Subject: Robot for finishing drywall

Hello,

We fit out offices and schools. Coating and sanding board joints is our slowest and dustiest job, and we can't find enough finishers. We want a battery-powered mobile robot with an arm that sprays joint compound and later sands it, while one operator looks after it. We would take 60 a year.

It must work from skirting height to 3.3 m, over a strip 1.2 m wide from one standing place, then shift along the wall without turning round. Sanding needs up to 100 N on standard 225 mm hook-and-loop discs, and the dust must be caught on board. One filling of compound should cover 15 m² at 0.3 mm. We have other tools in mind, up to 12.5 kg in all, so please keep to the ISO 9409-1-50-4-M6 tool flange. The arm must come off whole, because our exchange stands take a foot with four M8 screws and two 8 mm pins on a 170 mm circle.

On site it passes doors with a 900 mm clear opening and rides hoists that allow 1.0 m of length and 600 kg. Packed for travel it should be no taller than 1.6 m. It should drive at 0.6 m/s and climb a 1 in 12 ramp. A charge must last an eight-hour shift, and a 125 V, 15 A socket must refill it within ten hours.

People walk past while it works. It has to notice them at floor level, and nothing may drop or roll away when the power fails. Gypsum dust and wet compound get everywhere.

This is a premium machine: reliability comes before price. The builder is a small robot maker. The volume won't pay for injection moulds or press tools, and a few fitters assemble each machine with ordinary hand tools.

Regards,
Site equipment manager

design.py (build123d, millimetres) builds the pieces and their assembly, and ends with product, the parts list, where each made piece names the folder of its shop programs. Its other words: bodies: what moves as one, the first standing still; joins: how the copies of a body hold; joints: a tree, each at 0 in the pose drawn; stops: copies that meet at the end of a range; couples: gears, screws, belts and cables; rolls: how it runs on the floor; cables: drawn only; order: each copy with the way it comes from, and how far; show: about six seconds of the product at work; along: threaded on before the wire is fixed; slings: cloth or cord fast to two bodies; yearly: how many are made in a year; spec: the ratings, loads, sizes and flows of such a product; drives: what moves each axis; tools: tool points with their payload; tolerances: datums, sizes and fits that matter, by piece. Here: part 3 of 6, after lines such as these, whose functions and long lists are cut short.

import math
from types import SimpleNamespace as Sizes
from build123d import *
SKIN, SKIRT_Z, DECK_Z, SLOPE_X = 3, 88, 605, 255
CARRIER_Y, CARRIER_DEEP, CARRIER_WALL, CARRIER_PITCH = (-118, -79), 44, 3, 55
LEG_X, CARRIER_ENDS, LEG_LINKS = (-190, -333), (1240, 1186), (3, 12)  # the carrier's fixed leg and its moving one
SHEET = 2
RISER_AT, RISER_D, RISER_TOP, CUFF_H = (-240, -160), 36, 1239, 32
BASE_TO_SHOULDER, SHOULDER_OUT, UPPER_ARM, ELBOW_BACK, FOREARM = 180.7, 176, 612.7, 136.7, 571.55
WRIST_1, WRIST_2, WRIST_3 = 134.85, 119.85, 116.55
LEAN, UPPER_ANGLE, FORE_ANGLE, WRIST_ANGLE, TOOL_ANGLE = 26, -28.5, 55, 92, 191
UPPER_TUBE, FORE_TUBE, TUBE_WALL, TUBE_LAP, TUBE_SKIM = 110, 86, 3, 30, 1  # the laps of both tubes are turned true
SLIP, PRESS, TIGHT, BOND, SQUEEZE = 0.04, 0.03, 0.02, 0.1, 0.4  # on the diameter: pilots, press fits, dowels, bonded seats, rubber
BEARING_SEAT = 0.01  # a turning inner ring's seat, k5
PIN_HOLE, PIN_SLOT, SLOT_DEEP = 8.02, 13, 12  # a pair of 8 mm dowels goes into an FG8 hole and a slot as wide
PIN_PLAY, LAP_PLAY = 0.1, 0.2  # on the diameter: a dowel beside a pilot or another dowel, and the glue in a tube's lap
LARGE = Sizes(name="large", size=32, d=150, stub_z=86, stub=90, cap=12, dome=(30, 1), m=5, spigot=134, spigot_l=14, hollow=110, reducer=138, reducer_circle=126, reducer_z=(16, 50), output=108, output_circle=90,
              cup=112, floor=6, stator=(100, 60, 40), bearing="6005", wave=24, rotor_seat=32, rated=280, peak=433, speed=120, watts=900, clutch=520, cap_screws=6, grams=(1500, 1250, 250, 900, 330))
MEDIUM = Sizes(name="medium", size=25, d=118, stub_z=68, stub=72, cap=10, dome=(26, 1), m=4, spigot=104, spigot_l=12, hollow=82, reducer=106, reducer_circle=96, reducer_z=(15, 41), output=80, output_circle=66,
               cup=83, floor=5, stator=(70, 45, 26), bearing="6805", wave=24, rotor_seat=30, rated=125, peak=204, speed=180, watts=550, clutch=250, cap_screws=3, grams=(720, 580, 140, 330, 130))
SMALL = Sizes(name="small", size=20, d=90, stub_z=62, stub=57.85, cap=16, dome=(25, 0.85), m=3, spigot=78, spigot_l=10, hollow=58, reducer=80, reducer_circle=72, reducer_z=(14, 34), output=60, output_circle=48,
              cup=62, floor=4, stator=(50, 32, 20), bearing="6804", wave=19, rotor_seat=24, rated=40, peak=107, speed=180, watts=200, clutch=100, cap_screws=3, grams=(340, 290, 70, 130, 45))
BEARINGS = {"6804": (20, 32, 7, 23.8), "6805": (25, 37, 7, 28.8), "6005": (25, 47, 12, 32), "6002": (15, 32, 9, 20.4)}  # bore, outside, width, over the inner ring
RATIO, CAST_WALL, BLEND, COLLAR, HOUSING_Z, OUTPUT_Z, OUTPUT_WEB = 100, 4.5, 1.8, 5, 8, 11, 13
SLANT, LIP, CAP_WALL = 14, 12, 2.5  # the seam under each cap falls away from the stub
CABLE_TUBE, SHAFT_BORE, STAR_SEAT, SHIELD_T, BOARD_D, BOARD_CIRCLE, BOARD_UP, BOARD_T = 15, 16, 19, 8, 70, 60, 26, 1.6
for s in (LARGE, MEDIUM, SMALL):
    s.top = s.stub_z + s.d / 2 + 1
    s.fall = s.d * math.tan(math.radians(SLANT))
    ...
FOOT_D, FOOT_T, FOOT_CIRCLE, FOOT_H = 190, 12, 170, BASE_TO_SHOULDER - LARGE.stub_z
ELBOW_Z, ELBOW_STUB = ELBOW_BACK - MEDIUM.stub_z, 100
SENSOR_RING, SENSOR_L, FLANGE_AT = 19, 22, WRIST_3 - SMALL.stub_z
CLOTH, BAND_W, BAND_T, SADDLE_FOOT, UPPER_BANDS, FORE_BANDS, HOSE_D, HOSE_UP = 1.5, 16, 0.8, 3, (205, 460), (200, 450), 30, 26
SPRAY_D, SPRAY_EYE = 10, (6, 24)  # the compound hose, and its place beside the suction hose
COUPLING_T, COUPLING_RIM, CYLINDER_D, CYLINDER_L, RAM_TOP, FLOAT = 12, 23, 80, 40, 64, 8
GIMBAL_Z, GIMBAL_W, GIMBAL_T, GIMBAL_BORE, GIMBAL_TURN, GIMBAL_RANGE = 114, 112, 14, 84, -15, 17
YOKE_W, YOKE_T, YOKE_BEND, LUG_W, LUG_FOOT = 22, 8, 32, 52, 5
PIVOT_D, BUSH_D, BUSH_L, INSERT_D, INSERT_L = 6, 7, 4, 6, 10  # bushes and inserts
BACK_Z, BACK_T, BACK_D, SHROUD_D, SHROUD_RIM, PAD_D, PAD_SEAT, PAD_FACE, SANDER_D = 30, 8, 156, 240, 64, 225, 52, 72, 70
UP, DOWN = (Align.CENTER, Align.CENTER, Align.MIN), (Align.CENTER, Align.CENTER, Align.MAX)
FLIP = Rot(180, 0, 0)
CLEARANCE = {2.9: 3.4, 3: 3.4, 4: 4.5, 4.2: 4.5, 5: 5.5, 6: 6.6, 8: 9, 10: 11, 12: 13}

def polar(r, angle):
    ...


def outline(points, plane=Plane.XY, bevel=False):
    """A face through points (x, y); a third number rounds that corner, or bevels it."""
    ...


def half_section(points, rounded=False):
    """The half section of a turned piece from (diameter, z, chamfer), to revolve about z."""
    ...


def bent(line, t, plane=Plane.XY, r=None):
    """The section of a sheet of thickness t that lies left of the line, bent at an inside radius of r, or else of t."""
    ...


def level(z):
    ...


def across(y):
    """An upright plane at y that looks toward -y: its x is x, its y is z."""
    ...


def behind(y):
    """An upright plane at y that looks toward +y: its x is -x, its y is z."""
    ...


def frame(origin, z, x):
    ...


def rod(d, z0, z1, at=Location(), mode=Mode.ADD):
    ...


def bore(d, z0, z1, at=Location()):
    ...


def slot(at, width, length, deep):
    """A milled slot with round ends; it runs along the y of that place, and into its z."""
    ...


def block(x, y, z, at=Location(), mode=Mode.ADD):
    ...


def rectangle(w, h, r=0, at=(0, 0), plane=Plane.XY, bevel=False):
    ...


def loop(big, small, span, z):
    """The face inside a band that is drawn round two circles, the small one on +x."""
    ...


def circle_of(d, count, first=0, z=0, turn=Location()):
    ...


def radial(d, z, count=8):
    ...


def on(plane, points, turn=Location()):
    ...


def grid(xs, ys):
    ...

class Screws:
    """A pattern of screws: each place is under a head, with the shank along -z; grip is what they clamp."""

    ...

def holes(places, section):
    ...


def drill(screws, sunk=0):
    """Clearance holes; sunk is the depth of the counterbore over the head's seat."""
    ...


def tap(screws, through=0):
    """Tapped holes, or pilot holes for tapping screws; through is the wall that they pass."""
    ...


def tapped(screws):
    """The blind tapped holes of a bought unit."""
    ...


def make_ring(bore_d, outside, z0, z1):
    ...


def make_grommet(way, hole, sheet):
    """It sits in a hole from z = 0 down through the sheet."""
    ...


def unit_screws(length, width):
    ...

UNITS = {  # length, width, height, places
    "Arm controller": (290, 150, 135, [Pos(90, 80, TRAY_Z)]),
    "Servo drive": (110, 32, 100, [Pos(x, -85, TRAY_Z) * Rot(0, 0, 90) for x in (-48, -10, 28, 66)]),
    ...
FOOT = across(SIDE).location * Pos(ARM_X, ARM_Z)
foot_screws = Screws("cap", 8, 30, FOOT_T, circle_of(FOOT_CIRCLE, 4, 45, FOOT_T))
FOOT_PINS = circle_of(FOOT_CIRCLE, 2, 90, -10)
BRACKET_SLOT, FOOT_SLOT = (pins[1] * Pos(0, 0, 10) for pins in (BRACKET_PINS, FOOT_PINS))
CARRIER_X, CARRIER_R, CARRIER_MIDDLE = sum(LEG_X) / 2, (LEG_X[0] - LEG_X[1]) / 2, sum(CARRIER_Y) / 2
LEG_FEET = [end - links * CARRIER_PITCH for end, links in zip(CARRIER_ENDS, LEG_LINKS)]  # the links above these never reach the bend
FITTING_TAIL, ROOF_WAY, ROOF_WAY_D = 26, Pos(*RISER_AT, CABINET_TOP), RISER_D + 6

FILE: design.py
# ================================================================ dust extractor and spray gear
EXTRACTOR, DRAWER, DRAWER_Z, DRAWER_OUT = UNITS["Dust extractor"][3][0], (120, 136, 165), 196, 130
PORT_Z, HOPPER_IN, HOPPER_OUT = UNITS["Dust extractor"][2] + 15, (30, 245), (62, 28)  # the hopper's two ports: along it, and up
HOLSTER, HOLSTER_FLOOR, ADAPTER_T = Pos(-248, -370, DECK_Z), 5, 16
ADAPTER = HOLSTER * Pos(0, 0, HOLSTER_FLOOR - COUPLING_T)
holster_screws = Screws("countersunk", 4, 12, HOLSTER_FLOOR, on(level(HOLSTER_FLOOR), grid((-26, 26), (0,))))
gun_screws = Screws("cap", 5, 20, ADAPTER_T - 6, on(level(COUPLING_T + 6), grid((0,), (-15, 15)), FLIP))


def eared(name):
    """The foot of a cased unit."""
    length, width, *_ = UNITS[name]
    extrude(rectangle(length + 28, 30, 4), 3)
    drill(unit_screws(length, width))


def make_extractor():
    """The air comes in at the top, leaves its dust in the drawer's bag, and goes down through filter and turbine and out toward the cabinet's rear vent."""
    (length, width, high, _), (deep, wide, tall) = UNITS["Dust extractor"], DRAWER
    port = Pos(0, RISER_AT[1] - EXTRACTOR.position.Y)
    with BuildPart() as extractor:
        eared("Dust extractor")
        extrude(rectangle(length, width, 8), high)
        rod(RISER_D + 4, high, PORT_Z, port)
        bore(RISER_D - 2 * SQUEEZE, high - 5, PORT_Z, port)
        bore(28, high - 38, high - 5, port)
        block((-14, 14), (-14, port.position.Y), (high - 38, high - 10), mode=Mode.SUBTRACT)
        bore(28, DRAWER_Z, high - 10)
        block((-length / 2, deep - length / 2 + 0.3), (-wide / 2 - 0.3, wide / 2 + 0.3), (DRAWER_Z, DRAWER_Z + tall + 0.3), mode=Mode.SUBTRACT)
        bore(100, 70, DRAWER_Z, Pos(-12, 0))
        for z in range(80, 150, 12):
            block((-length / 2, -12), (-40, 40), (z, z + 6), mode=Mode.SUBTRACT)
    return extractor.part


def make_bag_drawer():
    """It comes out through the cabinet's door with its paper bag. Its gasket and its two snap catches aren't drawn"""
    (deep, wide, tall), face = DRAWER, -UNITS["Dust extractor"][0] / 2
    with BuildPart() as drawer:
        block((face, face + deep), (-wide / 2, wide / 2), (DRAWER_Z, DRAWER_Z + tall))
        block((face + 2, face + deep - 2), (2 - wide / 2, wide / 2 - 2), (DRAWER_Z + 2, DRAWER_Z + tall), mode=Mode.SUBTRACT)
        extrude([rectangle(6, 70, 0, (x, 0), level(DRAWER_Z)) for x in range(-42, 20, 12)], 2, mode=Mode.SUBTRACT)
        extrude(rectangle(wide + 10, tall + 10, 5, (0, DRAWER_Z + tall / 2), Plane.YZ.offset(face)), -4)
        extrude(bent([(face - 4, -45), (face - 34, -45), (face - 34, 45), (face - 4, 45)][::-1], 6, level(DRAWER_Z + tall / 2)), 8, both=True)
    return drawer.part


def make_hopper():
    """Its floor falls to the outlet, and its cleaning lid has the vent."""
    length, width, high, _ = UNITS["Hopper"]
    (x_in, z_in), (x_out, z_out) = HOPPER_IN, HOPPER_OUT
    with BuildPart() as hopper:
        eared("Hopper")
        extrude(rectangle(length, width, 18), high)
        rod(100, high, high + 14)
        loft([rectangle(50, 40, 15, (x_out, 23 - width / 2), level(z_out - 12)), *[rectangle(length - 6, width - 6, 15, plane=level(z)) for z in (70, high - 3)]], ruled=True, mode=Mode.SUBTRACT)
        bore(3, high - 3, high + 14)
        bore(12, -10, 0, behind(width / 2).location * Pos(-x_in, z_in))
        bore(14, -14, 0, across(-width / 2).location * Pos(x_out, z_out))
    return hopper.part


def make_spray_pump():
    """The motor lies along it; the gear case drives the upright piston, which draws at its foot and delivers at its head."""
    length, width, high, _ = UNITS["Spray pump"]
    barrel_at, inlet = Pos(22 - length / 2, 0), Plane.YZ.offset(-length / 2).location * Pos(0, HOPPER_OUT[1])
    with BuildPart() as pump:
        eared("Spray pump")
        extrude(rectangle(length, width, 8), 12)
        rod(44, 12, 120, barrel_at)
        rod(26, 0, 22, inlet)
        extrude(rectangle(width, high - 100, 24, (0, (high + 100) / 2), Plane.YZ.offset(-length / 2)), 70)
        rod(86, -20, length / 2, Plane.YZ.location * Pos(0, high - 46))
        block((0, length / 2), (-width / 2, width / 2), (12, high - 80))  # the motor's controller
        bore(14, 0, 22, inlet)
    return pump.part


def make_holster():
    """The spray head stands in it, behind the cabinet's door, while the sander is on the arm."""
    with BuildPart() as holster:
        revolve(half_section([(0, 0), (CYLINDER_D + 9, 0), (CYLINDER_D + 9, 40), (CYLINDER_D + 1, 40, 1.5), (CYLINDER_D + 1, HOLSTER_FLOOR), (0, HOLSTER_FLOOR)]), Axis.Z)
        drill(holster_screws)
    return holster.part


def make_spray_adapter():
    """Takes the force cylinder's place in the tool coupling, and its four screws."""
    with BuildPart() as adapter:
        revolve(half_section([(12, COUPLING_T), (CYLINDER_D - BOND, COUPLING_T, 1), (CYLINDER_D - BOND, COUPLING_T + ADAPTER_T, 1), (12, COUPLING_T + ADAPTER_T)]), Axis.Z)
        tap(cylinder_screws)
        drill(gun_screws, 6)
    return adapter.part


def make_spray_gun():
    """The cylinder's air line opens its needle, and a spring shuts it. Its whip hose plugs into the forearm's coupling; it isn't drawn"""
    foot = COUPLING_T + ADAPTER_T
    with BuildPart() as gun:
        extrude(rectangle(44, 44, 5, plane=level(foot)), 70)
        rod(26, foot + 70, foot + 104)
        for side in (-1, 1):  # the tip's guard
            extrude(outline([(side * 6, foot + 100), (side * 13, foot + 100), (side * 24, foot + 132), (side * 19, foot + 132)], Plane.XZ), 9, both=True)
        for d, z, way in ((14, 54, 6), (9, 20, 4)):  # compound, and air
            port = Plane.YZ.location * Pos(0, foot + z)
            rod(d, 22, 36, port)
            bore(way, 0, 36, port)
        bore(3, foot + 54, foot + 104)
        tap(gun_screws)
    return gun.part


def make_spray_coupling():
    """The compound hose ends in it. It is bonded into the forearm's last saddle, against its collar, and seals itself while the gun is off."""
    with BuildPart() as coupling:
        revolve(half_section([(5, -16), (SPRAY_D + 1 - 3 * BOND, -16, 0.5), (SPRAY_D + 1 - 3 * BOND, BAND_W / 2 + 3), (16, BAND_W / 2 + 3), (16, 34, 1.5), (9, 34), (9, 20), (5, 20)]), Axis.Z)
    return coupling.part


def faceted(outer, inner, lean=1):
    """A soft tube between two rows of rings, each ring a list of points; lean is the way in which the facets' diagonals run."""
    count, halves = len(outer[0]), ([(0, 0), (0, 1), (1, 0 if lean > 0 else 1)], [(1, 1), (1, 0), (0, 1 if lean > 0 else 0)])
    facets = [Face(Wire.make_polygon([rows[i + a][(k + b) % count] for a, b in half])) for rows in (outer, inner) for i in range(len(rows) - 1) for k in range(count) for half in halves]
    with BuildPart() as tube:
        add(Solid(Shell(facets + [Face(Wire.make_polygon(outer[k]), [Wire.make_polygon(inner[k])]) for k in (0, -1)])).fix(), clean=False)
    return tube.part


def corrugated(path, d, plain):
    """A ribbed hose along the path; its first and last stretches are plain cuffs, so many thirds of a rib long. It is drawn in small flat facets"""
    count = 3 * round(path.length / RIB_PITCH)
    places = [frame(path @ (k / count), path % (k / count), (path % (k / count)).cross(Vector(1, 0, 0))) for k in range(count + 1)]
    ring = lambda place, r: [(place * Pos(*polar(r, a))).position for a in range(0, 360, 18)]
    ribbed = lambda k: plain[0] < k < count - plain[1]
    outer = [ring(place, d / 2 - RIB_H * (k % 3 == 2 and ribbed(k))) for k, place in enumerate(places) if ribbed(k) or k % 3 == 0]
    return faceted(outer, [ring(place, d / 2 - RIB_H - 1) for place in places[::3]])


RISER_END = Vector(LEG_X[0] - (CARRIER_DEEP + RISER_D) / 2 - 1, CARRIER_MIDDLE, LEG_FEET[0])


def make_riser():
    """From the extractor up through the cabinet's roof, and over to the inside of the carrier's fixed leg."""
    start = Vector(*RISER_AT, DECK_Z + PORT_Z - 20)
    r = math.dist(RISER_AT, tuple(RISER_END)[:2]) / 2
    up, down = (Vector(p.X, p.Y, RISER_TOP - RISER_D / 2 - r) for p in (start, RISER_END))
    return corrugated(Wire([Edge.make_line(start, up), Edge.make_three_point_arc(up, (up + down) / 2 + Vector(0, 0, r), down), Edge.make_line(down, RISER_END)]), RISER_D, (28, 6))


def make_riser_cuff():
    with BuildPart() as cuff:
        add(make_grommet(RISER_D - SQUEEZE, ROOF_WAY_D, SHEET))
        revolve(half_section([(RISER_D - SQUEEZE, 1), (RISER_D + 7, 1), (RISER_D + 7, CUFF_H, 2), (RISER_D - SQUEEZE, CUFF_H)]), Axis.Z)
    return cuff.part


OUT = Vector(0, -1, 0)  # axis 1
ALONG = Vector(-math.cos(math.radians(LEAN)), 0, math.sin(math.radians(LEAN)))  # axes 2, 3 and 4
RISE = Vector(ALONG.Z, 0, -ALONG.X)
UPPER, FORE, WRIST = (RISE * c + OUT * s for c, s in (polar(1, a) for a in (UPPER_ANGLE, FORE_ANGLE, WRIST_ANGLE)))  # the two links, and axis 5
POINT = ALONG * polar(1, TOOL_ANGLE)[0] + WRIST.cross(ALONG) * polar(1, TOOL_ANGLE)[1]  # axis 6
TRUNNION = POINT.cross(Vector(0, 0, 1)).normalized()  # level, and toward -y
SHOULDER_AT = FOOT.position + OUT * BASE_TO_SHOULDER + ALONG * SHOULDER_OUT
ELBOW_AT = SHOULDER_AT + UPPER * UPPER_ARM
WRIST_1_AT = ELBOW_AT - ALONG * ELBOW_BACK + FORE * FOREARM
WRIST_2_AT = WRIST_1_AT + ALONG * WRIST_1
WRIST_3_AT = WRIST_2_AT + WRIST * WRIST_2


def joint(name, size, centre, axis, stub, clock, housing, output):
    origin = centre - axis * size.stub_z
    return Sizes(name=name, size=size, at=frame(origin, axis, stub), flange=frame(origin, axis, clock), axis=axis, housing=housing, output=output)


JOINTS = [joint("base", LARGE, SHOULDER_AT - ALONG * SHOULDER_OUT, OUT, ALONG, (1, 0, 0), "shoulder", "front stage"),
          joint("shoulder", LARGE, SHOULDER_AT, ALONG, UPPER, OUT, "upper arm", "shoulder"),
          joint("elbow", MEDIUM, ELBOW_AT, ALONG, -UPPER, FORE, "upper arm", "forearm"),
          joint("wrist 1", SMALL, WRIST_1_AT, -ALONG, -FORE, WRIST, "forearm", "wrist 1"),
          joint("wrist 2", SMALL, WRIST_2_AT, -WRIST, -ALONG, POINT, "wrist 1", "wrist 2"),
          joint("wrist 3", SMALL, WRIST_3_AT, -POINT, -WRIST, TRUNNION, "wrist 2", "wrist 3")]
UPPER_LINK = frame(SHOULDER_AT, UPPER, ALONG)  # z along the tube, x toward the caps
FORE_LINK = frame(ELBOW_AT - ALONG * ELBOW_BACK, FORE, ALONG)
ELBOW = frame(JOINTS[2].at.position, -ALONG, FORE)
WRIST_END = frame(JOINTS[5].at.position, POINT, TRUNNION)


def stub_face(s):
    """On the stub's end face, z outward."""
    return Pos(s.stub, 0, s.stub_z) * Rot(0, 90, 0)


def spigot_screws(s):
    """Radial screws through a socket into the spigot that reaches from z = 0 down into it."""
    return Screws("countersunk", s.m, {3: 12, 4: 14, 5: 16}[s.m], (s.d - 2 - s.spigot) / 2 - 0.3, radial(s.d - 2.6, -s.spigot_l / 2))


def reducer_screws(s):
    grip = s.shoulder - s.reducer_z[0]
    return Screws("cap", s.m, {3: 30, 4: 40, 5: 50}[s.m], grip, circle_of(s.reducer_circle, 12, 15, s.reducer_z[0], FLIP))


def output_screws(s):
    return Screws("cap", s.m + 1, {3: 20, 4: 25, 5: 25}[s.m], OUTPUT_WEB, circle_of(s.output_circle, 8, 0, OUTPUT_Z - OUTPUT_WEB, FLIP))


def reducer_pin(s):
    """Its dowel stands in the housing, and clocks the motor cup and the circular spline."""
    return Pos(s.reducer_circle / 2, 0, s.shoulder - 11)


def output_pin(s):
    """Its dowel stands in the output flange, and clocks it on the flexspline."""
    return Pos(*polar(s.output_circle / 2, 22.5), OUTPUT_Z - 8)


def shield_screws(s):
    return Screws("cap", 3, 14, SHIELD_T, [Pos(*polar((s.cup + s.stator[0]) / 4, a), s.deck) for a in (30, 150, 210, 330)])


def seam(s, down=0):
    """On the slanted seam between housing and cap, at the joint's axis."""
    return Pos(0, 0, s.top - s.fall / 2 - down) * Rot(0, -SLANT, 0)


def cap_joint_screws(s, grip=3):
    """They run along the joint's axis. Their holes begin over the slanted seam, or end under it, by what grip is less or more than 3."""
    spots = [polar((s.d - 9) / 2, 60 + k * 360 / s.cap_screws) for k in range(s.cap_screws)]
    return Screws("cap", 3, 10, grip, [Pos(x, y, s.top - s.fall * (0.5 - x / s.d) + 3) for x, y in spots])


BOARD_ANGLES = (60, 180, 300)
BOARD_HOLES = [polar(BOARD_CIRCLE / 2, a) for a in BOARD_ANGLES]
board_screws = Screws("cap", 3, 6, BOARD_T, on(level(BOARD_UP + BOARD_T), BOARD_HOLES))
SOLENOID = Pos(*polar(21.5, 120))
# Heights over the deck. The brake's star turns freely on the shaft, between two keyed bronze washers that a wave spring presses on it. When the pin
# stops the star at speed they slip, at 3.5, 1.7 and 0.7 N m: a little over each joint's rated torque through its reducer, and under its peak
SUPPORT_UP, STAR_UP, STAR_T, WASHER_T, WASHER_D, WASHER_TAB = 4, 14, 2, 1.5, 34, 4
SPRING_Z, CLIP_UP = (SUPPORT_UP + WASHER_T, STAR_UP - WASHER_T), STAR_UP + STAR_T + WASHER_T
CLIP_GROOVE = (18, 1.3)  # DIN 471 for a 19 shaft: diameter and width
SHAFT_UP, MOTOR_RING_UP, RING_UP = 21.5, 24.3, 24.5  # the rings lie 0.8 and 0.6 under their chips
GUARD_FOOT, MOTOR_PLUG, PLUG_PITCH, LEAD_WAY = 1, (-6.5, -29.5), 3.5, 9


def over_seam(s, down=0, mode=Mode.SUBTRACT):
    block((-s.d, s.d), (-s.d, s.d), (0, s.d), seam(s, down), mode)


def casting_outside(s):
    with BuildPart() as outside:
        rod(s.d, HOUSING_Z, s.top + 5)
        rod(s.d - 2, -s.stub, 0, stub_face(s))
        fillet([edge for edge in outside.edges() if edge.geom_type not in (GeomType.LINE, GeomType.CIRCLE)], BLEND)
        over_seam(s)
    return outside.part


def casting_room(s, stock=0):
    """What the sand core leaves; stock is what the bores keep for machining."""
    rim, inside = s.d - 18, s.d - 2 * CAST_WALL
    with BuildPart() as lip:
        rod(s.d, 0, s.top + 1)
        over_seam(s, LIP, Mode.INTERSECT)
    with BuildPart() as room:
        rod(s.spigot - 4, -s.stub, 0, stub_face(s))
        bore(s.d, 0, s.ring_top)
        revolve(half_section([(0, HOUSING_Z), (s.reducer - 2 * stock, HOUSING_Z), (s.reducer - 2 * stock, s.shoulder - stock, stock), (s.cup + 1 - 2 * stock, s.shoulder - stock), (s.cup + 1 - 2 * stock, s.ring_top),
                              (inside, s.ring_top, 3), (inside, s.top), (0, s.top)]), Axis.Z)
        add(lip.part, mode=Mode.SUBTRACT)
        rod(rim - 2 * stock, s.ring_top + 5, s.top)
    return room.part


def socket(s, at):
    """The bore that takes a spigot, with its lead-in and its radial holes."""
    holes([at], [(0, 0), (s.spigot + 1, 0), (s.spigot, -0.5), (s.spigot, -s.spigot_l - 0.5), (0, -s.spigot_l - 0.5)])
    drill(spigot_screws(s).at(at))


def make_housing(s):
    with BuildPart() as housing:
        add(casting_outside(s))
        add(casting_room(s), mode=Mode.SUBTRACT)
        socket(s, stub_face(s))
        tap(reducer_screws(s))
        bore(4 - TIGHT, 11, 16, reducer_pin(s))
        tap(cap_joint_screws(s, 2.4))
    return housing.part


def spigot_holes(s, at=Location()):
    tap(spigot_screws(s).at(at), (s.spigot - s.hollow) / 2 + 0.5)


def make_output_flange(s, longer=0):
    low, fit, pilot, under = -longer - s.spigot_l, s.spigot - SLIP, 22 - SLIP, OUTPUT_Z - OUTPUT_WEB
    with BuildPart() as flange:
        revolve(half_section([(s.hollow, low, 0.5), (fit, low, 0.5), (fit, -longer), (s.d - 2, -longer, 0.3), (s.d - 2, COLLAR, 0.3), (s.output, COLLAR, 1.5), (s.output, OUTPUT_Z, 0.3), (pilot, OUTPUT_Z), (pilot, OUTPUT_Z + 3, 0.5),
                              (CABLE_TUBE, OUTPUT_Z + 3, 0.4), (CABLE_TUBE, OUTPUT_Z - 6), (CABLE_TUBE - 2, OUTPUT_Z - 6), (CABLE_TUBE - 2, under, 3), (s.hollow, under, (s.m - 1) / 2)]), Axis.Z)
        drill(output_screws(s))
        bore(4 - TIGHT, 8 - OUTPUT_WEB, 8, output_pin(s))
        spigot_holes(s, Pos(0, 0, -longer))
    return flange.part


def make_cable_tube(s):
    """Turns with the output: it shields the cable from the motor shaft and carries the output encoder's ring."""
    top, low = s.deck + RING_UP, OUTPUT_Z - 6
    with BuildPart() as tube:
        revolve(half_section([(CABLE_TUBE - 2.5, low), (CABLE_TUBE + PRESS, low, 0.3), (CABLE_TUBE + PRESS, OUTPUT_Z + 3), (CABLE_TUBE, OUTPUT_Z + 4), (CABLE_TUBE, top, 0.3), (CABLE_TUBE - 2.5, top)]), Axis.Z)
    return tube.part


def make_circular_spline(s):
    with BuildPart() as spline:
        add(make_ring(s.output + 0.6, s.reducer - SLIP, *s.reducer_z))
        drill(reducer_screws(s))
        bore(4 + PIN_PLAY, -1, 11, reducer_pin(s))
    return spline.part


def make_flexspline(s):
    top = s.reducer_z[1] - 1
    with BuildPart() as spline:
        revolve(half_section([(22, OUTPUT_Z), (s.output, OUTPUT_Z), (s.output, top), (s.output - 3, top), (s.output - 3, top - 9), (22, top - 9)]), Axis.Z)
        tapped(output_screws(s))
        bore(4 + PIN_PLAY, 8, 17, output_pin(s))
    return spline.part


def make_wave_generator(s):
    return make_ring(s.wave, s.output - 3.6, s.reducer_z[1] - 9, s.reducer_z[1] - 1)


def make_motor_cup(s):
    seat, lip, stator, z = BEARINGS[s.bearing][1] + SLIP, BEARINGS[s.bearing][1] - 3, s.stator[0], s.reducer_z[1]
    with BuildPart() as cup:
        revolve(half_section([(lip, z), (s.reducer - SLIP, z, 0.3), (s.reducer - SLIP, s.shoulder, 0.5), (s.cup, s.shoulder), (s.cup, s.shield_z, 0.5), (stator, s.shield_z, 0.5), (stator, s.stator_z), (stator - 4, s.stator_z),
                              (stator - 4, s.floor_top), (seat, s.floor_top, 0.4), (seat, s.bearing_z), (lip, s.bearing_z)]), Axis.Z)
        drill(reducer_screws(s))
        bore(4 + PIN_PLAY, 0, 11, reducer_pin(s))
        tap(shield_screws(s))
    return cup.part


def make_stator(s):
    return make_ring(s.stator[1], s.stator[0] - SLIP, s.stator_z, s.stator_z + s.stator[2])


def make_rotor(s):
    return make_ring(s.rotor_seat + SLIP, s.stator[1] - 1, s.stator_z, s.stator_z + s.stator[2])


def shaft_seats(s):
    """Diameter, from and to: for the wave generator and the two bearings."""
    low, rear = s.reducer_z[1] - 9, s.shield_z - 1
    return (s.wave + PRESS, low, low + 8), (BEARINGS[s.bearing][0] + BEARING_SEAT, low + 8.8, s.floor_top), (20 + BEARING_SEAT, rear, rear + 7.5)


def make_motor_shaft(s):
    (wave, low, step), (journal, lead_in, _), (tail, rear, neck) = shaft_seats(s)
    collar, shoulder, support, clip = BEARINGS[s.bearing][0] + 3.5, min(23.5, s.rotor_seat - 2), s.deck + SUPPORT_UP, s.deck + CLIP_UP
    with BuildPart() as shaft:
        revolve(half_section([(SHAFT_BORE, low), (wave, low, 0.4), (wave, step), (journal, lead_in), (journal, s.floor_top), (collar, s.floor_top), (collar, s.floor_top + 1), (s.rotor_seat + 3, s.floor_top + 1),
                              (s.rotor_seat + 3, s.stator_z), (s.rotor_seat, s.stator_z), (s.rotor_seat, rear - 3, 0.4), (shoulder, rear - 3), (shoulder, rear), (tail, rear), (tail, neck), (19.8, neck + 0.5),
                              (19.8, support), (STAR_SEAT, support), (STAR_SEAT, s.deck + SHAFT_UP, 0.3), (SHAFT_BORE, s.deck + SHAFT_UP)]), Axis.Z)
        add(make_ring(CLIP_GROOVE[0], STAR_SEAT + 1, clip, clip + CLIP_GROOVE[1]), mode=Mode.SUBTRACT)
        with Locations((0, 0, s.deck + SPRING_Z[1])):  # the cross slot takes the brake washers' tabs
            Box(STAR_SEAT + 2, WASHER_TAB + 0.2, SHAFT_UP, align=UP, mode=Mode.SUBTRACT)
    return shaft.part


def lead_slot(s):
    """Place, width, length and depth of the slot in the end shield. It is open at the rim, as the motor's leads come with their plug on."""
    inner, outer = min(s.leads, 29) + 1, max(s.cup, 68) / 2 + 2
    return Pos(MOTOR_PLUG[0], -(inner + outer) / 2, s.deck) * FLIP, LEAD_WAY, outer - inner + LEAD_WAY, SHIELD_T + 3


def make_end_shield(s):
    pilot, z, rim, seat = s.stator[0] - SLIP, s.shield_z, max(s.cup, 68), 32 + SLIP
    with BuildPart() as shield:
        revolve(half_section([(seat, z - 3, 0.4), (pilot, z - 3, 0.5), (pilot, z), (rim, z, 0.3), (rim, s.deck, 0.3), (28, s.deck), (28, z + 6.2), (seat, z + 6.2)]), Axis.Z)
        drill(shield_screws(s))
        tap(Screws("cap", 3, 5, 0, on(level(s.deck), BOARD_HOLES)), SHIELD_T + 3 * (pilot > BOARD_CIRCLE))
        tap(Screws("cap", 4, 6, 0, [Pos(0, 0, s.deck) * SOLENOID]), SHIELD_T + 3)
        slot(*lead_slot(s))
    return shield.part


def make_brake_star():
    """The solenoid's pin springs up between its arms when the power goes."""
    with BuildPart() as star:
        extrude(outline([(*polar(r, 60 * k + a), 1) for k in range(6) for r, a in ((18, -13), (24, -7), (24, 7), (18, 13))]), STAR_T)
        bore(STAR_SEAT + 0.2, 0, STAR_T)
    return star.part


def make_brake_washer():
    with BuildPart() as washer:
        add(make_ring(STAR_SEAT + 0.2, WASHER_D, 0, WASHER_T))
        for side in (-1, 1):
            block((side * SHAFT_BORE / 2, side * 12), (-WASHER_TAB / 2, WASHER_TAB / 2), (0, WASHER_T))
        with Locations(*grid((-STAR_SEAT / 2, STAR_SEAT / 2), (-WASHER_TAB / 2 - 0.8, WASHER_TAB / 2 + 0.8))):  # reliefs at the tabs' roots
            Cylinder(0.8, WASHER_T, align=UP, mode=Mode.SUBTRACT)
    return washer.part


def make_circlip():
    with BuildPart() as clip:
        add(make_ring(CLIP_GROOVE[0], 23, CLIP_UP, CLIP_UP + 1.2))
        block((-5, 5), (9, 12.9), (CLIP_UP, CLIP_UP + 1.2))
        block((-1, 1), (0, 13), (CLIP_UP, CLIP_UP + 1.2), mode=Mode.SUBTRACT)
    return clip.part


def make_star_guard():
    """Keeps every lead away from the star and the encoder rings. Its feet lie under the board's standoffs."""
    floor = STAR_UP - 2
    with BuildPart() as guard:
        revolve(half_section([(WASHER_D + 2, floor), (52.4, floor), (52.4, MOTOR_RING_UP - 0.8), (50, MOTOR_RING_UP - 0.8), (50, floor + 1), (WASHER_D + 2, floor + 1)]), Axis.Z)
        extrude(Rot(0, 0, 120) * rectangle(12, 6, 2.9, (18.5, 0), level(floor)), 1, mode=Mode.SUBTRACT)  # for the pin
        for turn in (Rot(0, 0, a) for a in BOARD_ANGLES):
            block((23.5, 26), (-3, 3), (0, floor), turn)
            block((23.5, 33.5), (-3, 3), (0, GUARD_FOOT), turn)
            bore(CLEARANCE[3], 0, GUARD_FOOT, turn * Pos(BOARD_CIRCLE / 2, 0))
    return guard.part


def make_brake_solenoid():
    with BuildPart() as solenoid:
        revolve(half_section([(0, -6), (4, -6), (4, 0), (15, 0), (15, 11.5, 1), (4, 11.5), (4, 13), (0, 13)]), Axis.Z)
    return solenoid.part


def make_motor_encoder_ring():
    hub = SHAFT_UP - 2.5
    with BuildPart() as ring:
        revolve(half_section([(STAR_SEAT + SLIP, hub), (32, hub), (44.5, SHAFT_UP), (44.5, MOTOR_RING_UP), (28.5, MOTOR_RING_UP), (28.5, SHAFT_UP), (STAR_SEAT + SLIP, SHAFT_UP)]), Axis.Z)
    return ring.part


BOARD_HOLE = 12


def make_joint_board():
    with BuildPart() as board:
        rod(BOARD_D, 0, BOARD_T)
        bore(BOARD_HOLE, 0, BOARD_T)
        with Locations(*BOARD_HOLES):
            Cylinder(1.6, BOARD_T, align=UP, mode=Mode.SUBTRACT)
    return board.part


def make_joint_seal(s):
    """Its lip presses on the output flange. The fixed seams, at cap and spigots, get a bead of sealant that isn't drawn"""
    lip = [(s.d - 10, COLLAR + 0.6), (s.d - 6, COLLAR - SQUEEZE), (s.d - 4, COLLAR - SQUEEZE), (s.d - 2, COLLAR + 0.3)]
    with BuildPart() as seal:
        revolve(half_section([(s.output + 4, COLLAR + 0.6), *lip, (s.d - 0.5, COLLAR + 0.3), (s.d - 0.5, HOUSING_Z), (s.reducer + SQUEEZE, HOUSING_Z), (s.reducer + SQUEEZE, HOUSING_Z + 2), (s.output + 4, HOUSING_Z + 2)]), Axis.Z)
    return seal.part


def dome_section(s, turn, wall_t=0):
    """Across a cap, from the slanted seam (0) to its flat crown (90). The dome is given by the crown's radius and by how full it is."""
    (crown, full), foot = s.dome, seam(s).position.Z
    wide, high = (round(v, 9) ** full for v in polar(1, turn))
    r, slope = crown + (s.d / 2 - wall_t - crown) * wide, (1 - high) * s.fall / s.d
    plane = Plane((0, 0, foot + (s.top + s.cap - wall_t - foot) * high), x_dir=(1, 0, slope), z_dir=(-slope, 0, 1))
    return Face(Wire.make_ellipse(r * math.hypot(1, slope), r, plane))


def make_joint_cap(s):
    screws = cap_joint_screws(s, 3.6)
    with BuildPart() as hollow:
        loft([dome_section(s, turn, CAP_WALL) for turn in (0, 30, 55, 80)], ruled=True)
        for place in screws.places:  # the screws' bosses
            bore(10.5, -6, s.d, place)
    with BuildPart() as cap:
        loft([dome_section(s, turn) for turn in (0, 18, 38, 60, 82)])
        add(hollow.part, mode=Mode.SUBTRACT)
        drill(screws, s.d)
    return cap.part


FOOT_SOCKET = Pos(-LARGE.d / 2 + 1, 0, 38) * Rot(0, -90, 0)


def make_foot():
    s = LARGE
    with BuildPart() as foot:
        revolve(half_section([(s.spigot - 2, 0, 0.5), (FOOT_D, 0, 0.5), (FOOT_D, FOOT_T, 1), (s.d - 2, FOOT_T, 3), (s.d - 2, FOOT_H, 0.3), (s.spigot - 2, FOOT_H)]), Axis.Z)
        socket(s, Pos(0, 0, FOOT_H))
        drill(foot_screws)
        bore(PIN_HOLE, 10, 10 + FOOT_T, FOOT_PINS[0])
        slot(FOOT_SLOT, PIN_HOLE, PIN_SLOT, FOOT_T)
        bore(16, -10, 1, FOOT_SOCKET)
    return foot.part


def lap_pin(d, z):
    """A radial dowel clocks each bonded lap. It is flush with the diameter d, on +x, and points inward."""
    return Pos(d / 2, 0, z) * Rot(0, -90, 0)


def make_tube_end(s, tube, cone):
    """From a housing's stub to an arm tube, which is bonded and pinned on its spigot."""
    fit, lap = s.spigot - SLIP, tube - 2 * TUBE_WALL + TUBE_SKIM - LAP_PLAY
    with BuildPart() as end:
        revolve(half_section([(s.hollow, -s.spigot_l, 0.5), (fit, -s.spigot_l, 0.5), (fit, 0), (s.d - 2, 0, 0.3), (s.d - 2, 5), (tube, cone), (lap, cone), (lap, cone + TUBE_LAP, 0.8),
                              (lap - 8, cone + TUBE_LAP, 0.5), (lap - 8, cone if cone > 20 else 8), (s.hollow, 5 if cone > 20 else 2)]), Axis.Z)
        spigot_holes(s)
        bore(4 - TIGHT, 0, 8, lap_pin(tube, cone + TUBE_LAP / 2))
    return end.part


CONES = {"large": 40, "medium": 10, "small": 7}
UPPER_TUBE_Z = (LARGE.stub + CONES["large"], UPPER_ARM - MEDIUM.stub - CONES["medium"])
FORE_TUBE_Z = (ELBOW_STUB - TUBE_LAP, FOREARM - SMALL.stub - CONES["small"])
ELBOW_FACE, ELBOW_SEAT = Pos(ELBOW_STUB, 0, ELBOW_Z) * Rot(0, 90, 0), FORE_TUBE - TUBE_SKIM + LAP_PLAY
UPPER_PINS = [Rot(0, 0, 180) * lap_pin(UPPER_TUBE, z) for z in (UPPER_TUBE_Z[0] + TUBE_LAP / 2, UPPER_TUBE_Z[1] - TUBE_LAP / 2)]
FORE_PINS = [lap_pin(FORE_TUBE + 9, FORE_TUBE_Z[0] + TUBE_LAP / 2), lap_pin(FORE_TUBE, FORE_TUBE_Z[1] - TUBE_LAP / 2)]
ELBOW_PIN = ELBOW.inverse() * FORE_LINK * FORE_PINS[0]


def tube_seat(tube, z, way):
    """The bored lap at a tube's end, as points of its half section from inside outward."""
    raw = tube - 2 * TUBE_WALL
    return [(raw, z - way * (TUBE_LAP + 1.5)), (raw + TUBE_SKIM, z - way * (TUBE_LAP + 1)), (raw + TUBE_SKIM, z, 0.5)]


def make_upper_tube():
    low, top = UPPER_TUBE_Z
    with BuildPart() as tube:
        revolve(half_section([*tube_seat(UPPER_TUBE, low, -1), (UPPER_TUBE, low), (UPPER_TUBE, top), *tube_seat(UPPER_TUBE, top, 1)[::-1]]), Axis.Z)
        for pin in UPPER_PINS:
            bore(4 + PIN_PLAY, -1, 8, pin)
    return tube.part


def make_forearm_tube():
    (low, top), spigot = FORE_TUBE_Z, FORE_TUBE - TUBE_SKIM
    with BuildPart() as tube:
        revolve(half_section([(FORE_TUBE - 2 * TUBE_WALL, low), (spigot, low, 0.5), (spigot, low + TUBE_LAP + 1), (FORE_TUBE, low + TUBE_LAP + 1.5), (FORE_TUBE, top), *tube_seat(FORE_TUBE, top, 1)[::-1]]), Axis.Z)
        for pin in FORE_PINS:
            bore(4 + PIN_PLAY, -1, 9, pin)
    return tube.part


def elbow_body(inside=False):
    """The elbow casting's outside, or what its core leaves."""
    d, stub, centre = MEDIUM.d - 2 - 2 * CAST_WALL * inside, FORE_TUBE - 5 if inside else FORE_TUBE + 9, ELBOW_Z - 4
    neck = [(MEDIUM.spigot - 4, 0), (MEDIUM.spigot - 4, 14), (d, 20)] if inside else [(d, 0)]
    with BuildPart() as body:
        revolve(half_section([(0, 0), *neck, (d, centre + d / 2, d / 2), (0, centre + d / 2)], rounded=True), Axis.Z)
        rod(stub, -ELBOW_STUB, 0, ELBOW_FACE)
    return body.part


def make_elbow():
    with BuildPart() as elbow:
        add(elbow_body())
        add(elbow_body(inside=True), mode=Mode.SUBTRACT)
        socket(MEDIUM, FLIP)
        holes([ELBOW_FACE], [(0, 0), (ELBOW_SEAT + 1, 0), (ELBOW_SEAT, -0.5), (ELBOW_SEAT, -TUBE_LAP), (0, -TUBE_LAP)])
        bore(4 - TIGHT, -1, 8, ELBOW_PIN)
    return elbow.part


# ---------------------------------------------------------------- force sensor and tool flange: z runs from the last joint toward the tool
SENSOR_TOP = SENSOR_RING + SENSOR_L
sensor_screws = Screws("cap", 4, 12, 4, circle_of(66, 6, 0, SENSOR_RING - 4, FLIP))
flange_screws = Screws("cap", 4, 16, FLANGE_AT - SENSOR_TOP - 4.55, circle_of(50, 4, 22.5, FLANGE_AT - 4.55))
TOOL = WRIST_END * Pos(0, 0, FLANGE_AT)
tool_screws = Screws("cap", 6, 16, 6, circle_of(50, 4, 45, 6))  # ISO 9409-1-50-4-M6
TOOL_PIN, SENSOR_PINS = Pos(25, 0, -6), [Pos(*polar(33, 30), SENSOR_RING - 4), Pos(-25, 0, SENSOR_TOP - 4)]  # the last two clock the sensor on its ring, and the flange on the sensor


def make_sensor_ring():
    s = SMALL
    with BuildPart() as ring:
        revolve(half_section([(s.spigot - 2, 0), (s.d - 2, 0, 0.3), (s.d - 2, SENSOR_RING, 0.5), (20, SENSOR_RING, 0.5), (20, SENSOR_RING - 4), (s.spigot - 2, SENSOR_RING - 4)]), Axis.Z)
        socket(s, FLIP)
        drill(sensor_screws)
        bore(4 - TIGHT, 0, 4, SENSOR_PINS[0])
    return ring.part


def make_force_sensor():
    with BuildPart() as sensor:
        revolve(half_section([(0, SENSOR_RING - 2), (20 - SLIP, SENSOR_RING - 2), (20 - SLIP, SENSOR_RING), (88, SENSOR_RING, 1), (88, SENSOR_TOP, 2), (20 - SLIP, SENSOR_TOP), (20 - SLIP, SENSOR_TOP + 2), (0, SENSOR_TOP + 2)]), Axis.Z)
        tap(sensor_screws)
        tap(flange_screws)
        for pin in SENSOR_PINS:
            bore(4 + PIN_PLAY, -0.5, 8.5, pin)
    return sensor.part


def make_tool_flange():
    """ISO 9409-1-50-4-M6: 63 across, recess 31.5 H7, pin hole 6 H7."""
    with BuildPart() as flange:
        revolve(half_section([(20, SENSOR_TOP, 0.5), (63, SENSOR_TOP, 0.5), (63, FLANGE_AT, 0.5), (31.5, FLANGE_AT, 0.5), (31.5, FLANGE_AT - 6), (20, FLANGE_AT - 6)]), Axis.Z)
        drill(flange_screws, 5)
        tap(tool_screws.at(Pos(0, 0, FLANGE_AT)), FLANGE_AT - SENSOR_TOP)
        bore(6, SENSOR_TOP, FLANGE_AT, Pos(TOOL_PIN.position.X, 0))
        bore(4 - TIGHT, 4, 4 + FLANGE_AT - SENSOR_TOP, SENSOR_PINS[1])
    return flange.part

# ================================================================ sleeve
# One loose cover, from the arm's foot to the second wrist joint. Its five stretches meet under the band clamps: those over the tubes
# keep their shape, and those over the joints fold. The crumpled cloth is drawn in small flat facets
CLOTH_ROUND, CLOTH_SLACK, CLOTH_DRAPE, CUFF = 36, 4.5, 5, BAND_W / 2 + 4  # facets round it, its room over the metal, how softly it spans corners, and half a tight cuff


def barrel(a, b, r, edge=0):
    """How far a point lies outside a bar from a to b, with ends rounded by edge, or else as balls."""
    middle, way, half, edge = tuple((a + b) / 2), tuple((b - a).normalized()), (b - a).length / 2 + (0 if edge else r), edge or r

    def outside(p):
        along = abs(sum((u - v) * w for u, v, w in zip(p, middle, way)))
        u, v = math.sqrt(max(math.dist(p, middle) ** 2 - along ** 2, 0)) - r + edge, along - half + edge
        return math.hypot(max(u, 0), max(v, 0)) + min(max(u, v), 0) - edge
    return outside


def spot(place, *at):
    return (place * Pos(*at)).position


def housing_bars(j):
    s, lid = j.size, j.at * seam(j.size)
    return [barrel(spot(j.at, 0, 0, -s.spigot_l), spot(j.at, 0, 0, s.top - s.fall + 8), s.d / 2, 6), barrel(spot(lid, 0, 0, -s.fall), spot(lid, 0, 0, s.cap + 2), s.d / 2 + 2, s.cap),
            barrel(spot(j.at, 0, 0, s.stub_z), spot(j.at, 0, 0, s.top + s.cap + 1), 0.45 * s.d, 0.16 * s.d), barrel(spot(j.at, 0, 0, s.stub_z), spot(j.at, s.stub + 14, 0, s.stub_z), s.d / 2, 6)]


def straight(a, b, step=22):
    """Rings across a line: centre, heading, and the way to the corner that the ring may not pass."""
    count = max(1, round((b - a).length / step))
    return [(a + (b - a) * (k / count), (b - a).normalized(), None) for k in range(count + 1)]


def fan(at, before, after, count=14):
    """Rings that fan round a square corner; before and after are its two legs."""
    pivot, rings = at - before + after, []
    for u, v in (polar(1, 90 * k / count) for k in range(count + 1)):
        spoke = before.normalized() * v - after.normalized() * u
        spoke *= 1 / math.hypot(v / before.length, u / after.length)
        rings.append((pivot + spoke, before.normalized() * u + after.normalized() * v, -spoke))
    return rings


def drape(runs, bars, cuffs, fold, twist):
    """A stretch of the cover. It hangs on the bars, is drawn tight to the two cuffs' diameters at its ends, and has long folds that wind round it by twist degrees a ring."""
    rings = [ring for run in runs for ring in run]
    rings = [a for a, b in zip(rings, rings[1:]) if (a[0] - b[0]).length > 1] + rings[-1:]
    gap = lambda p: -CLOTH_DRAPE * math.log(sum(math.exp(-bar(p) / CLOTH_DRAPE) for bar in bars))
    side, outer, inner = Plane((0, 0, 0), z_dir=rings[0][1]).x_dir, [], []
    for i, (centre, heading, inward) in enumerate(rings):
        side = (side - heading * side.dot(heading)).normalized().rotate(Axis((0, 0, 0), heading), twist * (1 < i < len(rings) - 1))
        from_end, cuff = min((i, cuffs[0]), (len(rings) - 1 - i, cuffs[1]))
        loose, ways, radii = min(max(from_end - 1, 0) / 2, 1), [], []
        for k in range(CLOTH_ROUND):
            way, r = side.rotate(Axis((0, 0, 0), heading), k * 360 / CLOTH_ROUND), 0
            while (short := CLOTH_SLACK - gap(tuple(centre + way * r))) > 0.2:
                r += short
            r += fold * loose * (0.5 + 0.5 * math.sin(k * math.tau / 4.5 + 1.6 * math.sin(k * math.tau / 12 + i / 4))) ** 2 * (0.65 + 0.35 * math.sin(k * math.tau / 18 + i / 2.5))
            if inward is not None and way.dot(inward) > 0:
                r = min(r, (inward.length - 0.3) * inward.length / way.dot(inward))
            ways.append(way)
            radii.append(r if loose else cuff / 2 + CLOTH)
        outer.append([centre + way * r for way, r in zip(ways, radii)])
        inner.append([centre + way * (r - CLOTH + 0.3) for way, r in zip(ways, radii)])
    return faceted(outer, inner, twist)


def on_tube(link, *stations):
    """Rings along a link's tube, from station to station."""
    return [ring for a, b in zip(stations, stations[1:]) for ring in straight(spot(link, 0, 0, a), spot(link, 0, 0, b))]


def tube_bar(link, length, tube):
    return barrel(link.position, spot(link, 0, 0, length), tube / 2, 10)


def make_shoulder_sleeve():
    """Its hem is tied round the first joint; from there it spans to the second joint's cap."""
    first, second, band = *JOINTS[:2], UPPER_BANDS[0]
    centre, hem = spot(first.at, 0, 0, LARGE.stub_z), LARGE.stub_z - HOUSING_Z - 1
    runs = [straight(centre - OUT * (hem + 1.5), centre - OUT * hem), fan(centre, OUT * hem, ALONG * (SHOULDER_OUT / 2)), fan(SHOULDER_AT, ALONG * (SHOULDER_OUT / 2), UPPER * 130), on_tube(UPPER_LINK, 130, band - CUFF, band)]
    spans = [barrel(spot(second.at, -20, 0, 130), centre + OUT * 34, 58), barrel(spot(UPPER_LINK, 0, 0, 95), centre + OUT * 10 + RISE * 25, 52), barrel(spot(UPPER_LINK, 22, 0, 40), spot(UPPER_LINK, 0, 0, 150), 56),
             barrel(SHOULDER_AT, spot(UPPER_LINK, 52, 40, -30), 52)]
    return drape(runs, [*housing_bars(first), *housing_bars(second), tube_bar(UPPER_LINK, UPPER_ARM, UPPER_TUBE), *spans], (LARGE.d, UPPER_TUBE), 9, 2)


def make_tube_sleeve(link, tube, bands, fold, twist):
    return drape([on_tube(link, bands[0], bands[0] + CUFF, bands[1] - CUFF, bands[1])], [tube_bar(link, UPPER_ARM, tube)], (tube, tube), fold, twist)


def make_elbow_sleeve():
    half, leg, (_, first), (last, _) = ALONG * (-ELBOW_BACK / 2), 105, UPPER_BANDS, FORE_BANDS
    runs = [on_tube(UPPER_LINK, first, first + CUFF, UPPER_ARM - leg), fan(ELBOW_AT, UPPER * leg, half, 12), fan(FORE_LINK.position, half, FORE * leg, 12), on_tube(FORE_LINK, leg, last - CUFF, last)]
    bars = [*housing_bars(JOINTS[2]), tube_bar(UPPER_LINK, UPPER_ARM, UPPER_TUBE), tube_bar(FORE_LINK, FOREARM, FORE_TUBE), barrel(spot(ELBOW, 0, 0, -10), spot(ELBOW, 0, 0, ELBOW_Z + 52), MEDIUM.d / 2, 36),
            barrel(FORE_LINK.position, spot(FORE_LINK, 0, 0, ELBOW_STUB + 6), FORE_TUBE / 2 + 4.5, 6), barrel(spot(ELBOW, 10, 0, -5), spot(FORE_LINK, 0, 0, 120), 45)]
    return drape(runs, bars, (UPPER_TUBE, FORE_TUBE), 7, 3)


def make_wrist_sleeve():
    """It bunches over the first wrist joint, and its hem is tied round that joint's flange."""
    leg, hem, band = 100, 70, FORE_BANDS[1]
    runs = [on_tube(FORE_LINK, band, band + CUFF, FOREARM - leg), fan(WRIST_1_AT, FORE * leg, ALONG * hem), straight(WRIST_1_AT + ALONG * hem, WRIST_1_AT + ALONG * (hem + 10), 5)]
    bunches = [barrel(spot(FORE_LINK, 38, -14, FOREARM - 62), spot(FORE_LINK, 38, 14, FOREARM - 62), 34), barrel(spot(FORE_LINK, -30, 12, FOREARM - 78), spot(FORE_LINK, -36, 12, FOREARM - 20), 38)]
    return drape(runs, [*housing_bars(JOINTS[3]), tube_bar(FORE_LINK, FOREARM, FORE_TUBE), *bunches], (FORE_TUBE, SMALL.d - 1.6), 8, -4)


def band_line(tube, grow, z):
    """Round the sleeve, and over the saddle's foot on +x."""
    r = tube / 2 + CLOTH + grow
    return loop(r, r - 10, 10 + SADDLE_FOOT, z)


def make_band_clamp(tube):
    d = tube + 2 * CLOTH
    with BuildPart() as band:
        extrude(band_line(tube, BAND_T, -BAND_W / 2), BAND_W)
        extrude(band_line(tube, 0, -BAND_W / 2), BAND_W, mode=Mode.SUBTRACT)
        with Locations(Rot(0, 0, 205)):
            with Locations(*[(d / 2 + 4.7, y, 0) for y in (-12, 12)]):
                Box(10, 9, BAND_W - 4)
        rod(6, -22, 44, Rot(0, 0, 205) * Pos(d / 2 + 7, 0, 0) * Rot(90, 0, 0))
    return band.part


def make_saddle(tube):
    """The band runs through it and draws its foot onto the arm; it holds the suction hose, the compound hose, the sander's cord and the air line."""
    r, gap = tube / 2 + CLOTH, BAND_W + 0.6
    x = r + BAND_T + HOSE_UP
    with BuildPart() as foot:
        extrude(band_line(tube, 0, -gap / 2), gap)
        block((0, x), (-20, 20), (-gap, gap), mode=Mode.INTERSECT)
    with BuildPart() as way:
        extrude(band_line(tube, BAND_T + 0.8, -gap / 2), gap)
        add(foot.part, mode=Mode.SUBTRACT)
    with BuildPart() as saddle:
        with BuildSketch(level(-BAND_W / 2 - 3)):
            add(outline([(r - 14, -32), (r + 6, -32), (x - 14, -44, 6), (x + 14, -44, 8), (x + 23, -18, 8), (x + 23, 30, 5), (x + 12, 46, 3), (x - 2, 46, 3), (x - 8, 26), (r + 6, 32), (r - 14, 32)]))
            Circle(r, mode=Mode.SUBTRACT)
            with Locations((x, 0)):
                Circle(HOSE_D / 2 + 1, mode=Mode.SUBTRACT)
            with Locations((x, -30)):
                SlotOverall(22, 16, mode=Mode.SUBTRACT)
            with Locations((x + SPRAY_EYE[0], SPRAY_EYE[1])):
                Circle(SPRAY_D / 2 + 0.5, mode=Mode.SUBTRACT)
        extrude(amount=BAND_W + 6)
        add(way.part, mode=Mode.SUBTRACT)
    return saddle.part


UPPER_SADDLES = [UPPER_LINK * Pos(0, 0, z) * Rot(0, 0, a) * FLIP for z, a in zip(UPPER_BANDS, (122, 102))]
FORE_SADDLES = [FORE_LINK * Pos(0, 0, z) * Rot(0, 0, a) for z, a in zip(FORE_BANDS, (-58, -128))]
SPRAY_END = FORE_SADDLES[1] * Pos(FORE_TUBE / 2 + CLOTH + BAND_T + HOSE_UP + SPRAY_EYE[0], SPRAY_EYE[1])

# ================================================================ sander
CYLINDER = TOOL * Rot(0, 0, GIMBAL_TURN)
YOKE = CYLINDER * Pos(0, 0, GIMBAL_Z)
TO_WALL = Plane(YOKE).to_local_coords(YOKE.position + Vector(1, 0, 0))  # the wall holds the pad upright
GIMBAL_TILT, GIMBAL_SWING = math.degrees(math.atan2(-TO_WALL.Y, TO_WALL.Z)), math.degrees(math.asin(TO_WALL.X))
RING = YOKE * Rot(GIMBAL_TILT, 0, 0)
HEAD = RING * Rot(0, GIMBAL_SWING, 0)
LUGS = [Rot(0, 0, turn) for turn in (90, 270)]
YOKE_IN = GIMBAL_W / 2 + 0.6  # a bush's flange lies between ring and yoke
ram_screws = Screws("cap", 4, 16, YOKE_T, circle_of(20, 4, 45, RAM_TOP + YOKE_T))
lug_screws = Screws("tapping", 4.2, 13, LUG_FOOT, on(level(BACK_Z - LUG_FOOT), grid((YOKE_IN - 9,), (-17, 17)), FLIP))
sander_screws = Screws("cap", 4, 16, BACK_T, circle_of(48, 4, 45, BACK_Z + BACK_T))
shroud_screws = Screws("tapping", 4.2, 16, BACK_T, circle_of(BACK_D - 16, 6, 0, BACK_Z, FLIP))
elbow_screws = Screws("cap", 4, 14, 6, [Rot(0, 0, a) * Pos(51, 0, COUPLING_T / 2) * Rot(0, 90, 0) for a in (-5, 25)])
cylinder_screws = Screws("countersunk", 4, 12, 4.7, radial(89.4, (COUPLING_T + COUPLING_RIM) / 2, 4)).at(Rot(0, 0, 30))  # with these four out, the sander comes off whole
RING_SIDES = {axis: [Rot(0, 0, turn) * Pos(GIMBAL_W / 2, 0, 0) * Rot(0, 90, 0) for turn in turns] for axis, turns in (("x", (0, 180)), ("y", (90, 270)))}
pivot_threads = Screws("cap", 5, 9.5, 0, [Location()])
CYLINDER_PORTS = [Rot(0, 0, a) * Pos(CYLINDER_D / 2, 0, z) * Rot(0, 90, 0) for a, z in ((50, 32), (70, 42))]  # air, and the position sensor
PORT = Rot(0, 0, -GIMBAL_TURN) * Pos(96, -14, BACK_Z + BACK_T) * Rot(-24, 0, 0)
HOSE_ELBOW = Rot(0, 0, 10) * Pos(78, 0, -4) * Rot(50, 0, 0)


def make_coupling():
    with BuildPart() as coupling:
        revolve(half_section([(20, -5), (31.5 - SLIP, -5, 0.5), (31.5 - SLIP, 0), (90, 0, 1), (90, COUPLING_RIM, 0.5), (CYLINDER_D, COUPLING_RIM, 0.5), (CYLINDER_D, COUPLING_T), (20, COUPLING_T)]), Axis.Z)
        drill(tool_screws, COUPLING_T)
        drill(cylinder_screws.at(Rot(0, 0, GIMBAL_TURN)))
        bore(6.1, 0, COUPLING_T, Pos(TOOL_PIN.position.X, 0))
        tap(elbow_screws)
    return coupling.part


def make_cylinder():
    """Guided low-friction air cylinder: it sets the sanding force."""
    top = COUPLING_T + CYLINDER_L
    with BuildPart() as cylinder:
        revolve(half_section([(0, COUPLING_T), (CYLINDER_D - BOND, COUPLING_T, 1), (CYLINDER_D - BOND, top, 3), (0, top)]), Axis.Z)
        bore(36.1, top - 12 - 2 * FLOAT - 6, top - 12)
        extrude(rectangle(26.1, 26.1, 5, plane=level(top - 12)), 12, mode=Mode.SUBTRACT)
        for port in CYLINDER_PORTS:
            rod(9, -1, 12, port)
        tapped(cylinder_screws)
    return cylinder.part


def make_ram():
    z = COUPLING_T + CYLINDER_L - 12 - FLOAT
    with BuildPart() as ram:
        rod(36, z - 6, z)
        extrude(rectangle(26, 26, 5, plane=level(z)), RAM_TOP - z)
        tapped(ram_screws)
    return ram.part


def pivot_seat(side):
    """Takes a bush from within, and the pivot screw's head from outside."""
    bore(BUSH_D - TIGHT, 0, 12, side)
    bore(11, YOKE_IN - GIMBAL_W / 2 + BUSH_L, 12, side)


def make_bush():
    """Drawn from the gimbal ring's side outward, as is the pivot screw."""
    inside = YOKE_IN - GIMBAL_W / 2
    with BuildPart() as bush:
        revolve(half_section([(PIVOT_D + 0.05, 0.1), (11, 0.1), (11, inside), (BUSH_D, inside), (BUSH_D, inside + BUSH_L), (PIVOT_D + 0.05, inside + BUSH_L)]), Axis.Z)
    return bush.part


def make_pivot_screw():
    with BuildPart() as screw:
        revolve(half_section([(0, -pivot_threads.length), (5, -pivot_threads.length, 0.5), (5, 0), (PIVOT_D, 0), (PIVOT_D, 5), (10, 5), (10, 9.5, 0.5), (0, 9.5)]), Axis.Z)
        extrude(outline([polar(1.7, 60 * k) for k in range(6)], level(9.5)), -2.5, mode=Mode.SUBTRACT)
    return screw.part


def make_tool_yoke():
    """A wishbone from the ram to the gimbal ring. The round ends of its arms meet the back plate, and so stop the head's swing."""
    base, out = RAM_TOP - GIMBAL_Z, YOKE_IN + YOKE_T
    with BuildPart() as yoke:
        extrude(bent([(-out, 0), (-out, base), (out, base), (out, 0)], YOKE_T, Plane.XZ, YOKE_BEND), YOKE_W / 2, both=True)
        for side in RING_SIDES["x"]:
            rod(YOKE_W, YOKE_IN - GIMBAL_W / 2, out - GIMBAL_W / 2, side)
        fillet([edge for edge in yoke.edges() if abs((edge @ 0.5).Y) > YOKE_W / 2 - 0.1 and edge.length > YOKE_T + 1 or (edge @ 0.5).Z > 1], 3)
        revolve(half_section([(0, base), (38, base, 2), (38, base + YOKE_T, 2), (0, base + YOKE_T)]), Axis.Z)
        drill(ram_screws.at(Pos(0, 0, -GIMBAL_Z)))
        for side in RING_SIDES["x"]:
            pivot_seat(side)
    return yoke.part


def make_head_lug():
    """An oval paddle on a foot; two of them hang the head in the gimbal ring."""
    face, half, foot = Plane.YZ.offset(YOKE_IN), LUG_W / 2, BACK_Z - LUG_FOOT
    with BuildPart() as lug:
        extrude(outline([(-half + 2, BACK_Z), (-13, 17, 5), (-half - 4, 6, 9), (-half + 4, -13, 14), (half - 4, -13, 14), (half + 4, 6, 9), (13, 17, 5), (half - 2, BACK_Z)], face), YOKE_T)
        fillet([edge for edge in lug.faces().sort_by(Axis.X)[-1].edges() if (edge @ 0.5).Z < BACK_Z - 0.1], 3)
        extrude(rectangle(19, LUG_W - 4, 7, (YOKE_IN - 5.5, 0), level(foot)), LUG_FOOT)
        drill(lug_screws)
        pivot_seat(RING_SIDES["x"][0])
    return lug.part


def make_gimbal_ring():
    """The ears beside two of its bosses meet the wishbone's arms, and so stop the head's tilt."""
    half, out = GIMBAL_T / 2, GIMBAL_W / 2
    with BuildPart() as ears:
        extrude(rectangle(GIMBAL_W + 12, YOKE_W + 18, 5), half, both=True)
        block((-out + 7, out - 7), (-out, out), (-half, half), mode=Mode.SUBTRACT)
        for side in RING_SIDES["x"]:
            bore(YOKE_W + 1, 0, 10, side)
            for way in (-1, 1):
                block((0, YOKE_W), (-YOKE_W / 2, YOKE_W / 2), (0, 10), side * Rot(0, 0, way * GIMBAL_RANGE), Mode.SUBTRACT)
    with BuildPart() as ring:
        revolve(half_section([(0, -half), (GIMBAL_W - 8, -half, 5), (GIMBAL_W - 8, half), (0, half)], rounded=True), Axis.Z)
        holes([Location()], [(0, half), (GIMBAL_BORE + 4, half), (GIMBAL_BORE, half - 2), (GIMBAL_BORE, 2 - half), (GIMBAL_BORE + 4, -half), (0, -half)])
        add(ears.part)
        for side in RING_SIDES["y"]:
            rod(GIMBAL_T + 1, -13, 0, side)
        for side in RING_SIDES["x"] + RING_SIDES["y"]:
            bore(INSERT_D, -INSERT_L - 1, 0, side)
    return ring.part


def make_sander_motor():
    top = BACK_Z
    with BuildPart() as motor:
        revolve(half_section([(0, -24), (SANDER_D - 14, -24, 3), (SANDER_D, -10, 3), (SANDER_D, top, 1), (24 - SLIP, top), (24 - SLIP, BACK_Z + 4), (14.2, BACK_Z + 4), (14.2, 0), (0, 0)]), Axis.Z)
        with Locations(*[Rot(0, 0, a) * Pos(SANDER_D / 2, 0, 10) for a in range(0, 360, 20)]):  # cooling slots
            Box(4, 3, 24, mode=Mode.SUBTRACT)
        tapped(sander_screws)
    return motor.part


def make_sander_spindle():
    with BuildPart() as spindle:
        revolve(half_section([(0, 0.5), (14, 0.5), (14, PAD_SEAT), (8, PAD_SEAT), (8, PAD_SEAT - 12), (0, PAD_SEAT - 12)]), Axis.Z)
    return spindle.part


def make_pad():
    """225 mm hook-and-loop pad with its abrasive disc and an M8 stud."""
    with BuildPart() as pad:
        revolve(half_section([(0, PAD_SEAT - 10), (8, PAD_SEAT - 10), (8, PAD_SEAT), (40, PAD_SEAT), (50, PAD_FACE - 13), (PAD_D - 8, PAD_FACE - 11), (PAD_D, PAD_FACE), (0, PAD_FACE)]), Axis.Z)
        with Locations(*circle_of(64, 8, 0, PAD_FACE), *circle_of(160, 8, 22.5, PAD_FACE)):  # dust holes
            Cylinder(5, 16, align=DOWN, mode=Mode.SUBTRACT)
    return pad.part


def make_back_plate():
    with BuildPart() as plate:
        revolve(half_section([(24.4, BACK_Z), (BACK_D - 4, BACK_Z), (BACK_D, BACK_Z + 3), (BACK_D, BACK_Z + BACK_T), (24.4, BACK_Z + BACK_T)]), Axis.Z)
        with Locations(*[Rot(0, 0, a + b) * Pos(52, 0, BACK_Z) for a in (0, 180) for b in (-36, -12, 12, 36)]):  # pockets between ribs
            Box(22, 13, 9, mode=Mode.SUBTRACT)
        tap(lug_screws.at(*LUGS), BACK_T)
        drill(sander_screws)
        drill(shroud_screws)
    return plate.part


def make_shroud():
    top = BACK_Z + BACK_T
    with BuildPart() as shroud:
        revolve(half_section([(BACK_D - 34, top), (BACK_D + 24, top, 30), (SHROUD_D, top + 14, 10), (SHROUD_D, SHROUD_RIM), (SHROUD_D - 7, SHROUD_RIM), (SHROUD_D - 7, top + 19), (SHROUD_D - 14, top + 15), (BACK_D + 32, top + 5.6),
                              (BACK_D + 12, top + 3.5), (BACK_D, top + 3.5), (BACK_D, top + 8), (BACK_D - 34, top + 8)], rounded=True), Axis.Z)
        rod(HOSE_D + 5, -22, 9, PORT)
        bore(HOSE_D - 2 * SQUEEZE, -22, -4, PORT)
        bore(HOSE_D - 5, -4, 16, PORT)
        tap(shroud_screws, 8)
    return shroud.part


def make_brush_ring():
    """Closes the gap between shroud and wall, so that the suction takes the dust."""
    inside = SHROUD_D - 7 - BOND
    with BuildPart() as ring:
        revolve(half_section([(inside - 3, SHROUD_RIM - 5), (inside, SHROUD_RIM - 5), (inside, SHROUD_RIM), (SHROUD_D - 1, SHROUD_RIM), (SHROUD_D - 1, PAD_FACE), (inside - 1, PAD_FACE), (inside - 3, SHROUD_RIM)]), Axis.Z)
    return ring.part


def make_hose_elbow():
    """Holds the suction hose beside the coupling."""
    with BuildPart() as elbow:
        extrude(outline([polar(40, -16), polar(57, -15), polar(57, 35), polar(40, 36)], level(0)), COUPLING_T)
        extrude(outline([polar(48, 3), polar(48, 17), polar(64, 17), polar(64, 3)], level(0)), COUPLING_T)
        rod(HOSE_D + 8, -26, 26, HOSE_ELBOW)
        bore(HOSE_D - 2 * SQUEEZE, -26, 26, HOSE_ELBOW)
        bore(90, -1, COUPLING_T + 1)
        drill(elbow_screws, 50)
        for place in elbow_screws.places:
            bore(CLEARANCE[4], -8, 0, place)
    return elbow.part


HOSE_TAIL, RIB_PITCH, RIB_H = frame((-16, 94, 52), (0.4, 0.3, -0.85), (0.85, 0, 0.4)), 9, 2.6
